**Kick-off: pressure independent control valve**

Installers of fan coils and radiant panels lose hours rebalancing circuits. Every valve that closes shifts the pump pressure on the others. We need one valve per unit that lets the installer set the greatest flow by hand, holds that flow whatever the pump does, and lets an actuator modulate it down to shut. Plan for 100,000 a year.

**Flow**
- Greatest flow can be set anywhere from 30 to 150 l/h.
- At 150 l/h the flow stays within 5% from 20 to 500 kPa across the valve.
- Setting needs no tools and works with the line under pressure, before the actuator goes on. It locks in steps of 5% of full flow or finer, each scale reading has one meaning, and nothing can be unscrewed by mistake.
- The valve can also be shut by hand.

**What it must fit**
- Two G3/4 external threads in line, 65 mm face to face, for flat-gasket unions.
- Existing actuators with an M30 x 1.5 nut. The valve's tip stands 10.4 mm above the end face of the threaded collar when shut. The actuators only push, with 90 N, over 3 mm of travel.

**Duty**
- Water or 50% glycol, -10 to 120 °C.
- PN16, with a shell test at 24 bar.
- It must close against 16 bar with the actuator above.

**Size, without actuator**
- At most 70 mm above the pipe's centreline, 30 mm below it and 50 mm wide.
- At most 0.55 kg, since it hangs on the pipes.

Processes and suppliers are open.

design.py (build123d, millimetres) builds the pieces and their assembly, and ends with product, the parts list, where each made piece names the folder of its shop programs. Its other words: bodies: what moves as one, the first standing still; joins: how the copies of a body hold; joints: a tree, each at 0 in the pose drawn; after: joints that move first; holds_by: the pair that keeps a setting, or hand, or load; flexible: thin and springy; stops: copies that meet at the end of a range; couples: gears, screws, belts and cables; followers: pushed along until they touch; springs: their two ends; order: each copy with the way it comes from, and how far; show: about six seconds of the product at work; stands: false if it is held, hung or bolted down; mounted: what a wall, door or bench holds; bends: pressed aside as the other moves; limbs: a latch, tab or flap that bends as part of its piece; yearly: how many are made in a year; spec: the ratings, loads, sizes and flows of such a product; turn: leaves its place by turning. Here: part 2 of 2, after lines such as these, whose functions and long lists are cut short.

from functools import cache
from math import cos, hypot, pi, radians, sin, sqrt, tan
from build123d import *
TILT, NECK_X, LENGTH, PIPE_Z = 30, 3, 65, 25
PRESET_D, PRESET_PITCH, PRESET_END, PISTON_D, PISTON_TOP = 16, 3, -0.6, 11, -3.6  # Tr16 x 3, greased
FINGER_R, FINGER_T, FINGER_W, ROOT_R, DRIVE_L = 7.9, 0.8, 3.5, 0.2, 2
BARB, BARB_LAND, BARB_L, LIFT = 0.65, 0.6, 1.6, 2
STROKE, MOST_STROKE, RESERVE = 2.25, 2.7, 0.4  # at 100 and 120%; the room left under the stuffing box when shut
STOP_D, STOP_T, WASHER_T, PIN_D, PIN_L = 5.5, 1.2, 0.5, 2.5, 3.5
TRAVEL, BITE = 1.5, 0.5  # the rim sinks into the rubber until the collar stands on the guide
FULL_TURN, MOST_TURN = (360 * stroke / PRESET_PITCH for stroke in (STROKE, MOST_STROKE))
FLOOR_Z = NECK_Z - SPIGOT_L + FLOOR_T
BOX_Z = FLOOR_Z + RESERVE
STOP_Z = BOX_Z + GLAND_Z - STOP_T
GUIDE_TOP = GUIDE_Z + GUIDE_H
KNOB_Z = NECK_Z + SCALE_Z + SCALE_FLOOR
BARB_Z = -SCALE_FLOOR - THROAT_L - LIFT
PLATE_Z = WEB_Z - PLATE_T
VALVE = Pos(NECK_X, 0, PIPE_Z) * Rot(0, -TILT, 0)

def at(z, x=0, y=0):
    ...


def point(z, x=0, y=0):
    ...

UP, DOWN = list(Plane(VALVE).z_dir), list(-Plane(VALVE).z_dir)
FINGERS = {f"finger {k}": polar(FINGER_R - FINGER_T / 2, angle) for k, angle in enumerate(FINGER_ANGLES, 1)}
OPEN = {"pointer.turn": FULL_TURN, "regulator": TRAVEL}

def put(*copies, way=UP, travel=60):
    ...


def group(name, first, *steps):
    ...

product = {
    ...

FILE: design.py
    "joints": [
        {"name": "pointer", "type": "turn-slide", "on": "frame", "moves": "pointer", "at": point(KNOB_Z), "axis": UP,
         "range": {"slide": [0, LIFT], "turn": [0, MOST_TURN]}, "after": {"pointer.slide": LIFT}, "holds_by": ["Pointer-1", "Scale ring-1"]},
        {"name": "preset", "type": "screw", "on": "frame", "moves": "box", "at": point(BOX_Z), "axis": UP, "pitch": PRESET_PITCH,
         "range": [0, MOST_TURN]},
        {"name": "stroke", "type": "slide", "on": "box", "moves": "spindle", "at": point(STOP_Z), "axis": UP, "range": [-MOST_STROKE, 0],
         "after": {"pointer.turn": MOST_TURN}},  # a lower preset shortens it
        {"name": "regulator", "type": "slide", "on": "frame", "moves": "regulator", "at": point(0), "axis": UP, "range": [-BITE, TRAVEL],
         "holds_by": "load"},
    ],
    # The pointer drives the stuffing box directly by a sliding hexagon, not by gears
    "couples": [{"follows": "preset", "drive": "pointer.turn", "ratio": 1, "between": ["Stuffing box-1", "Pointer-1"]}],
    "stops": [
        {"joint": "pointer.slide", "at": 0, "between": ["Pointer-1", "Scale ring-1"]},
        {"joint": "pointer.slide", "at": LIFT, "between": ["finger 2", "Bonnet-1"]},
        {"joint": "preset", "at": 0, "between": ["Control cone-1", "Upper body-1"]},  # shut by hand
        {"joint": "pointer.turn", "at": MOST_TURN, "between": ["Stuffing box-1", "Retaining ring-1"]},
        {"joint": "stroke", "at": 0, "between": ["Spindle-1", "Gland ring-1"]},
        {"joint": "stroke", "at": -MOST_STROKE, "between": ["Control cone-1", "Upper body-1"]},
        {"joint": "regulator", "at": TRAVEL, "between": ["Retainer-1", "Upper body-1"]},
        {"joint": "regulator", "at": -BITE, "between": ["Hollow cone-1", "Guide-1"]},
    ],
    "limbs": [{"name": name, "of": "Pointer-1", "box": [[x - 2.5, y - 2.5, BARB_Z - BARB_L - 0.5], [x + 2.5, y + 2.5, -ROOT_R]],
               "at": point(KNOB_Z, x, y), "axis": list((at(0, -y, x).position - VALVE.position).normalized()), "range": [0, 6]}
              for name, (x, y) in FINGERS.items()],
    "followers": [{"joint": name, "between": [name, "Bonnet-1"], "toward": -1} for name in FINGERS],
    "bends": [["Diaphragm-1", "Retainer-1"]],  # its middle travels with the regulator while its fold rolls
    "springs": [
        {"copy": "Return spring-1", "from": ["frame", point(FLOOR_Z)], "to": ["spindle", point(STOP_Z - WASHER_T)]},
        {"copy": "Main spring-1", "from": ["frame", point(GUIDE_TOP)], "to": ["regulator", point(PLATE_Z)]},
    ],
    "order": [
        {"put": ["Upper body-1"]},  # held joint face up, so that both seals of the joint lie in their seats, in sight
        put("Dowel-1", "Dowel-2", way=DOWN),
        put("Sensing O-ring-1", way=DOWN),
        group("regulator", "Hollow cone-1", put("Diaphragm plate-1"), put("Diaphragm-1"), put("Retainer-1")),
        put("@regulator", way=DOWN),
        put("Main spring-1", way=DOWN),
        group("seat", "Seat carrier-1", put("Rubber seat-1")),  # the rubber is cured in the carrier, not put in
        group("seal", "Glide ring-1", put("Guide O-ring-1")),  # O-rings are stretched over their seats
        group("guide", "Guide-1", *[put(copy, way=DOWN) for copy in ("@seal", "Seal keeper-1", "Bowl O-ring-1")]),
        group("bowl", "Lower body-1", put("@seat"), put("@guide"), put("Guide snap ring-1")),
        put("@bowl", way=DOWN),  # the hollow cone and then the dowels lead it, before it touches a seal
        put("Body screw-1", "Body screw-2", "Body screw-3", "Body screw-4", way=DOWN),
        group("box", "Stuffing box-1", *[put(copy, way=DOWN) for copy in ("Spindle O-ring-2", "Spindle O-ring-1", "Gland ring-1", "Box O-ring-1")]),
        group("spindle", "Spindle-1", put("Washer-1", way=DOWN)),
        # Stuffing box and bonnet are screwed in, like the body screws
        group("bonnet", "Bonnet-1", put("Return spring-1"), put("@spindle"), put("@box"), put("Retaining ring-1"),
              put("Control cone-1", way=DOWN), put("Bonnet O-ring-1", way=DOWN)),
        put("@bonnet"),
        put("Scale ring-1"),  # it and the pointer go on turned to suit the flow test
        put("Pointer-1"),
    ],
    "show": [
        {"move": {"pointer.slide": LIFT}, "seconds": 0.5},
        {"move": {"pointer.turn": FULL_TURN, "regulator": TRAVEL / 2}, "seconds": 2},
        {"move": {"pointer.slide": 0}, "seconds": 0.5},
        {"move": {"stroke": -STROKE, "regulator": 0}, "seconds": 1.5},
        {"move": {"stroke": 0, "regulator": TRAVEL / 2}, "seconds": 1.5},
    ],
    "stands": False,
    "mounted": ["Lower body-1", "Upper body-1"],  # the pipes hold them by union nuts
    "spec": {
        "grams": 450,
        "work": [{"drive": "stroke", "by": "motor", "out": "stroke", "travel": MOST_STROKE, "newtons": 45, "rated": 90}],  # an actuator, sold apart, shuts against 16 bar
        "mates": [["Lower body-1", "G3/4 male", [LENGTH / 2, 0, PIPE_Z], [1, 0, 0]],
                  ["Upper body-1", "G3/4 male", [-LENGTH / 2, 0, PIPE_Z], [-1, 0, 0]],
                  ["Bonnet-1", "M30x1.5"]],
        "loads": [{"in": "Lower body-1", "bar": 16}, {"in": "Upper body-1", "bar": 16}, {"joint": "stroke", "newtons": 90}],
        "flows": [{"of": "water", "bar": 16, "in": [LENGTH / 2 - 2, 0, PIPE_Z], "out": [2 - LENGTH / 2, 0, PIPE_Z],
                   "open": OPEN, "shut": OPEN | shut}
                  for shut in ({"stroke": -STROKE}, {"regulator": -BITE}, {"pointer.turn": 0})],
    },
}
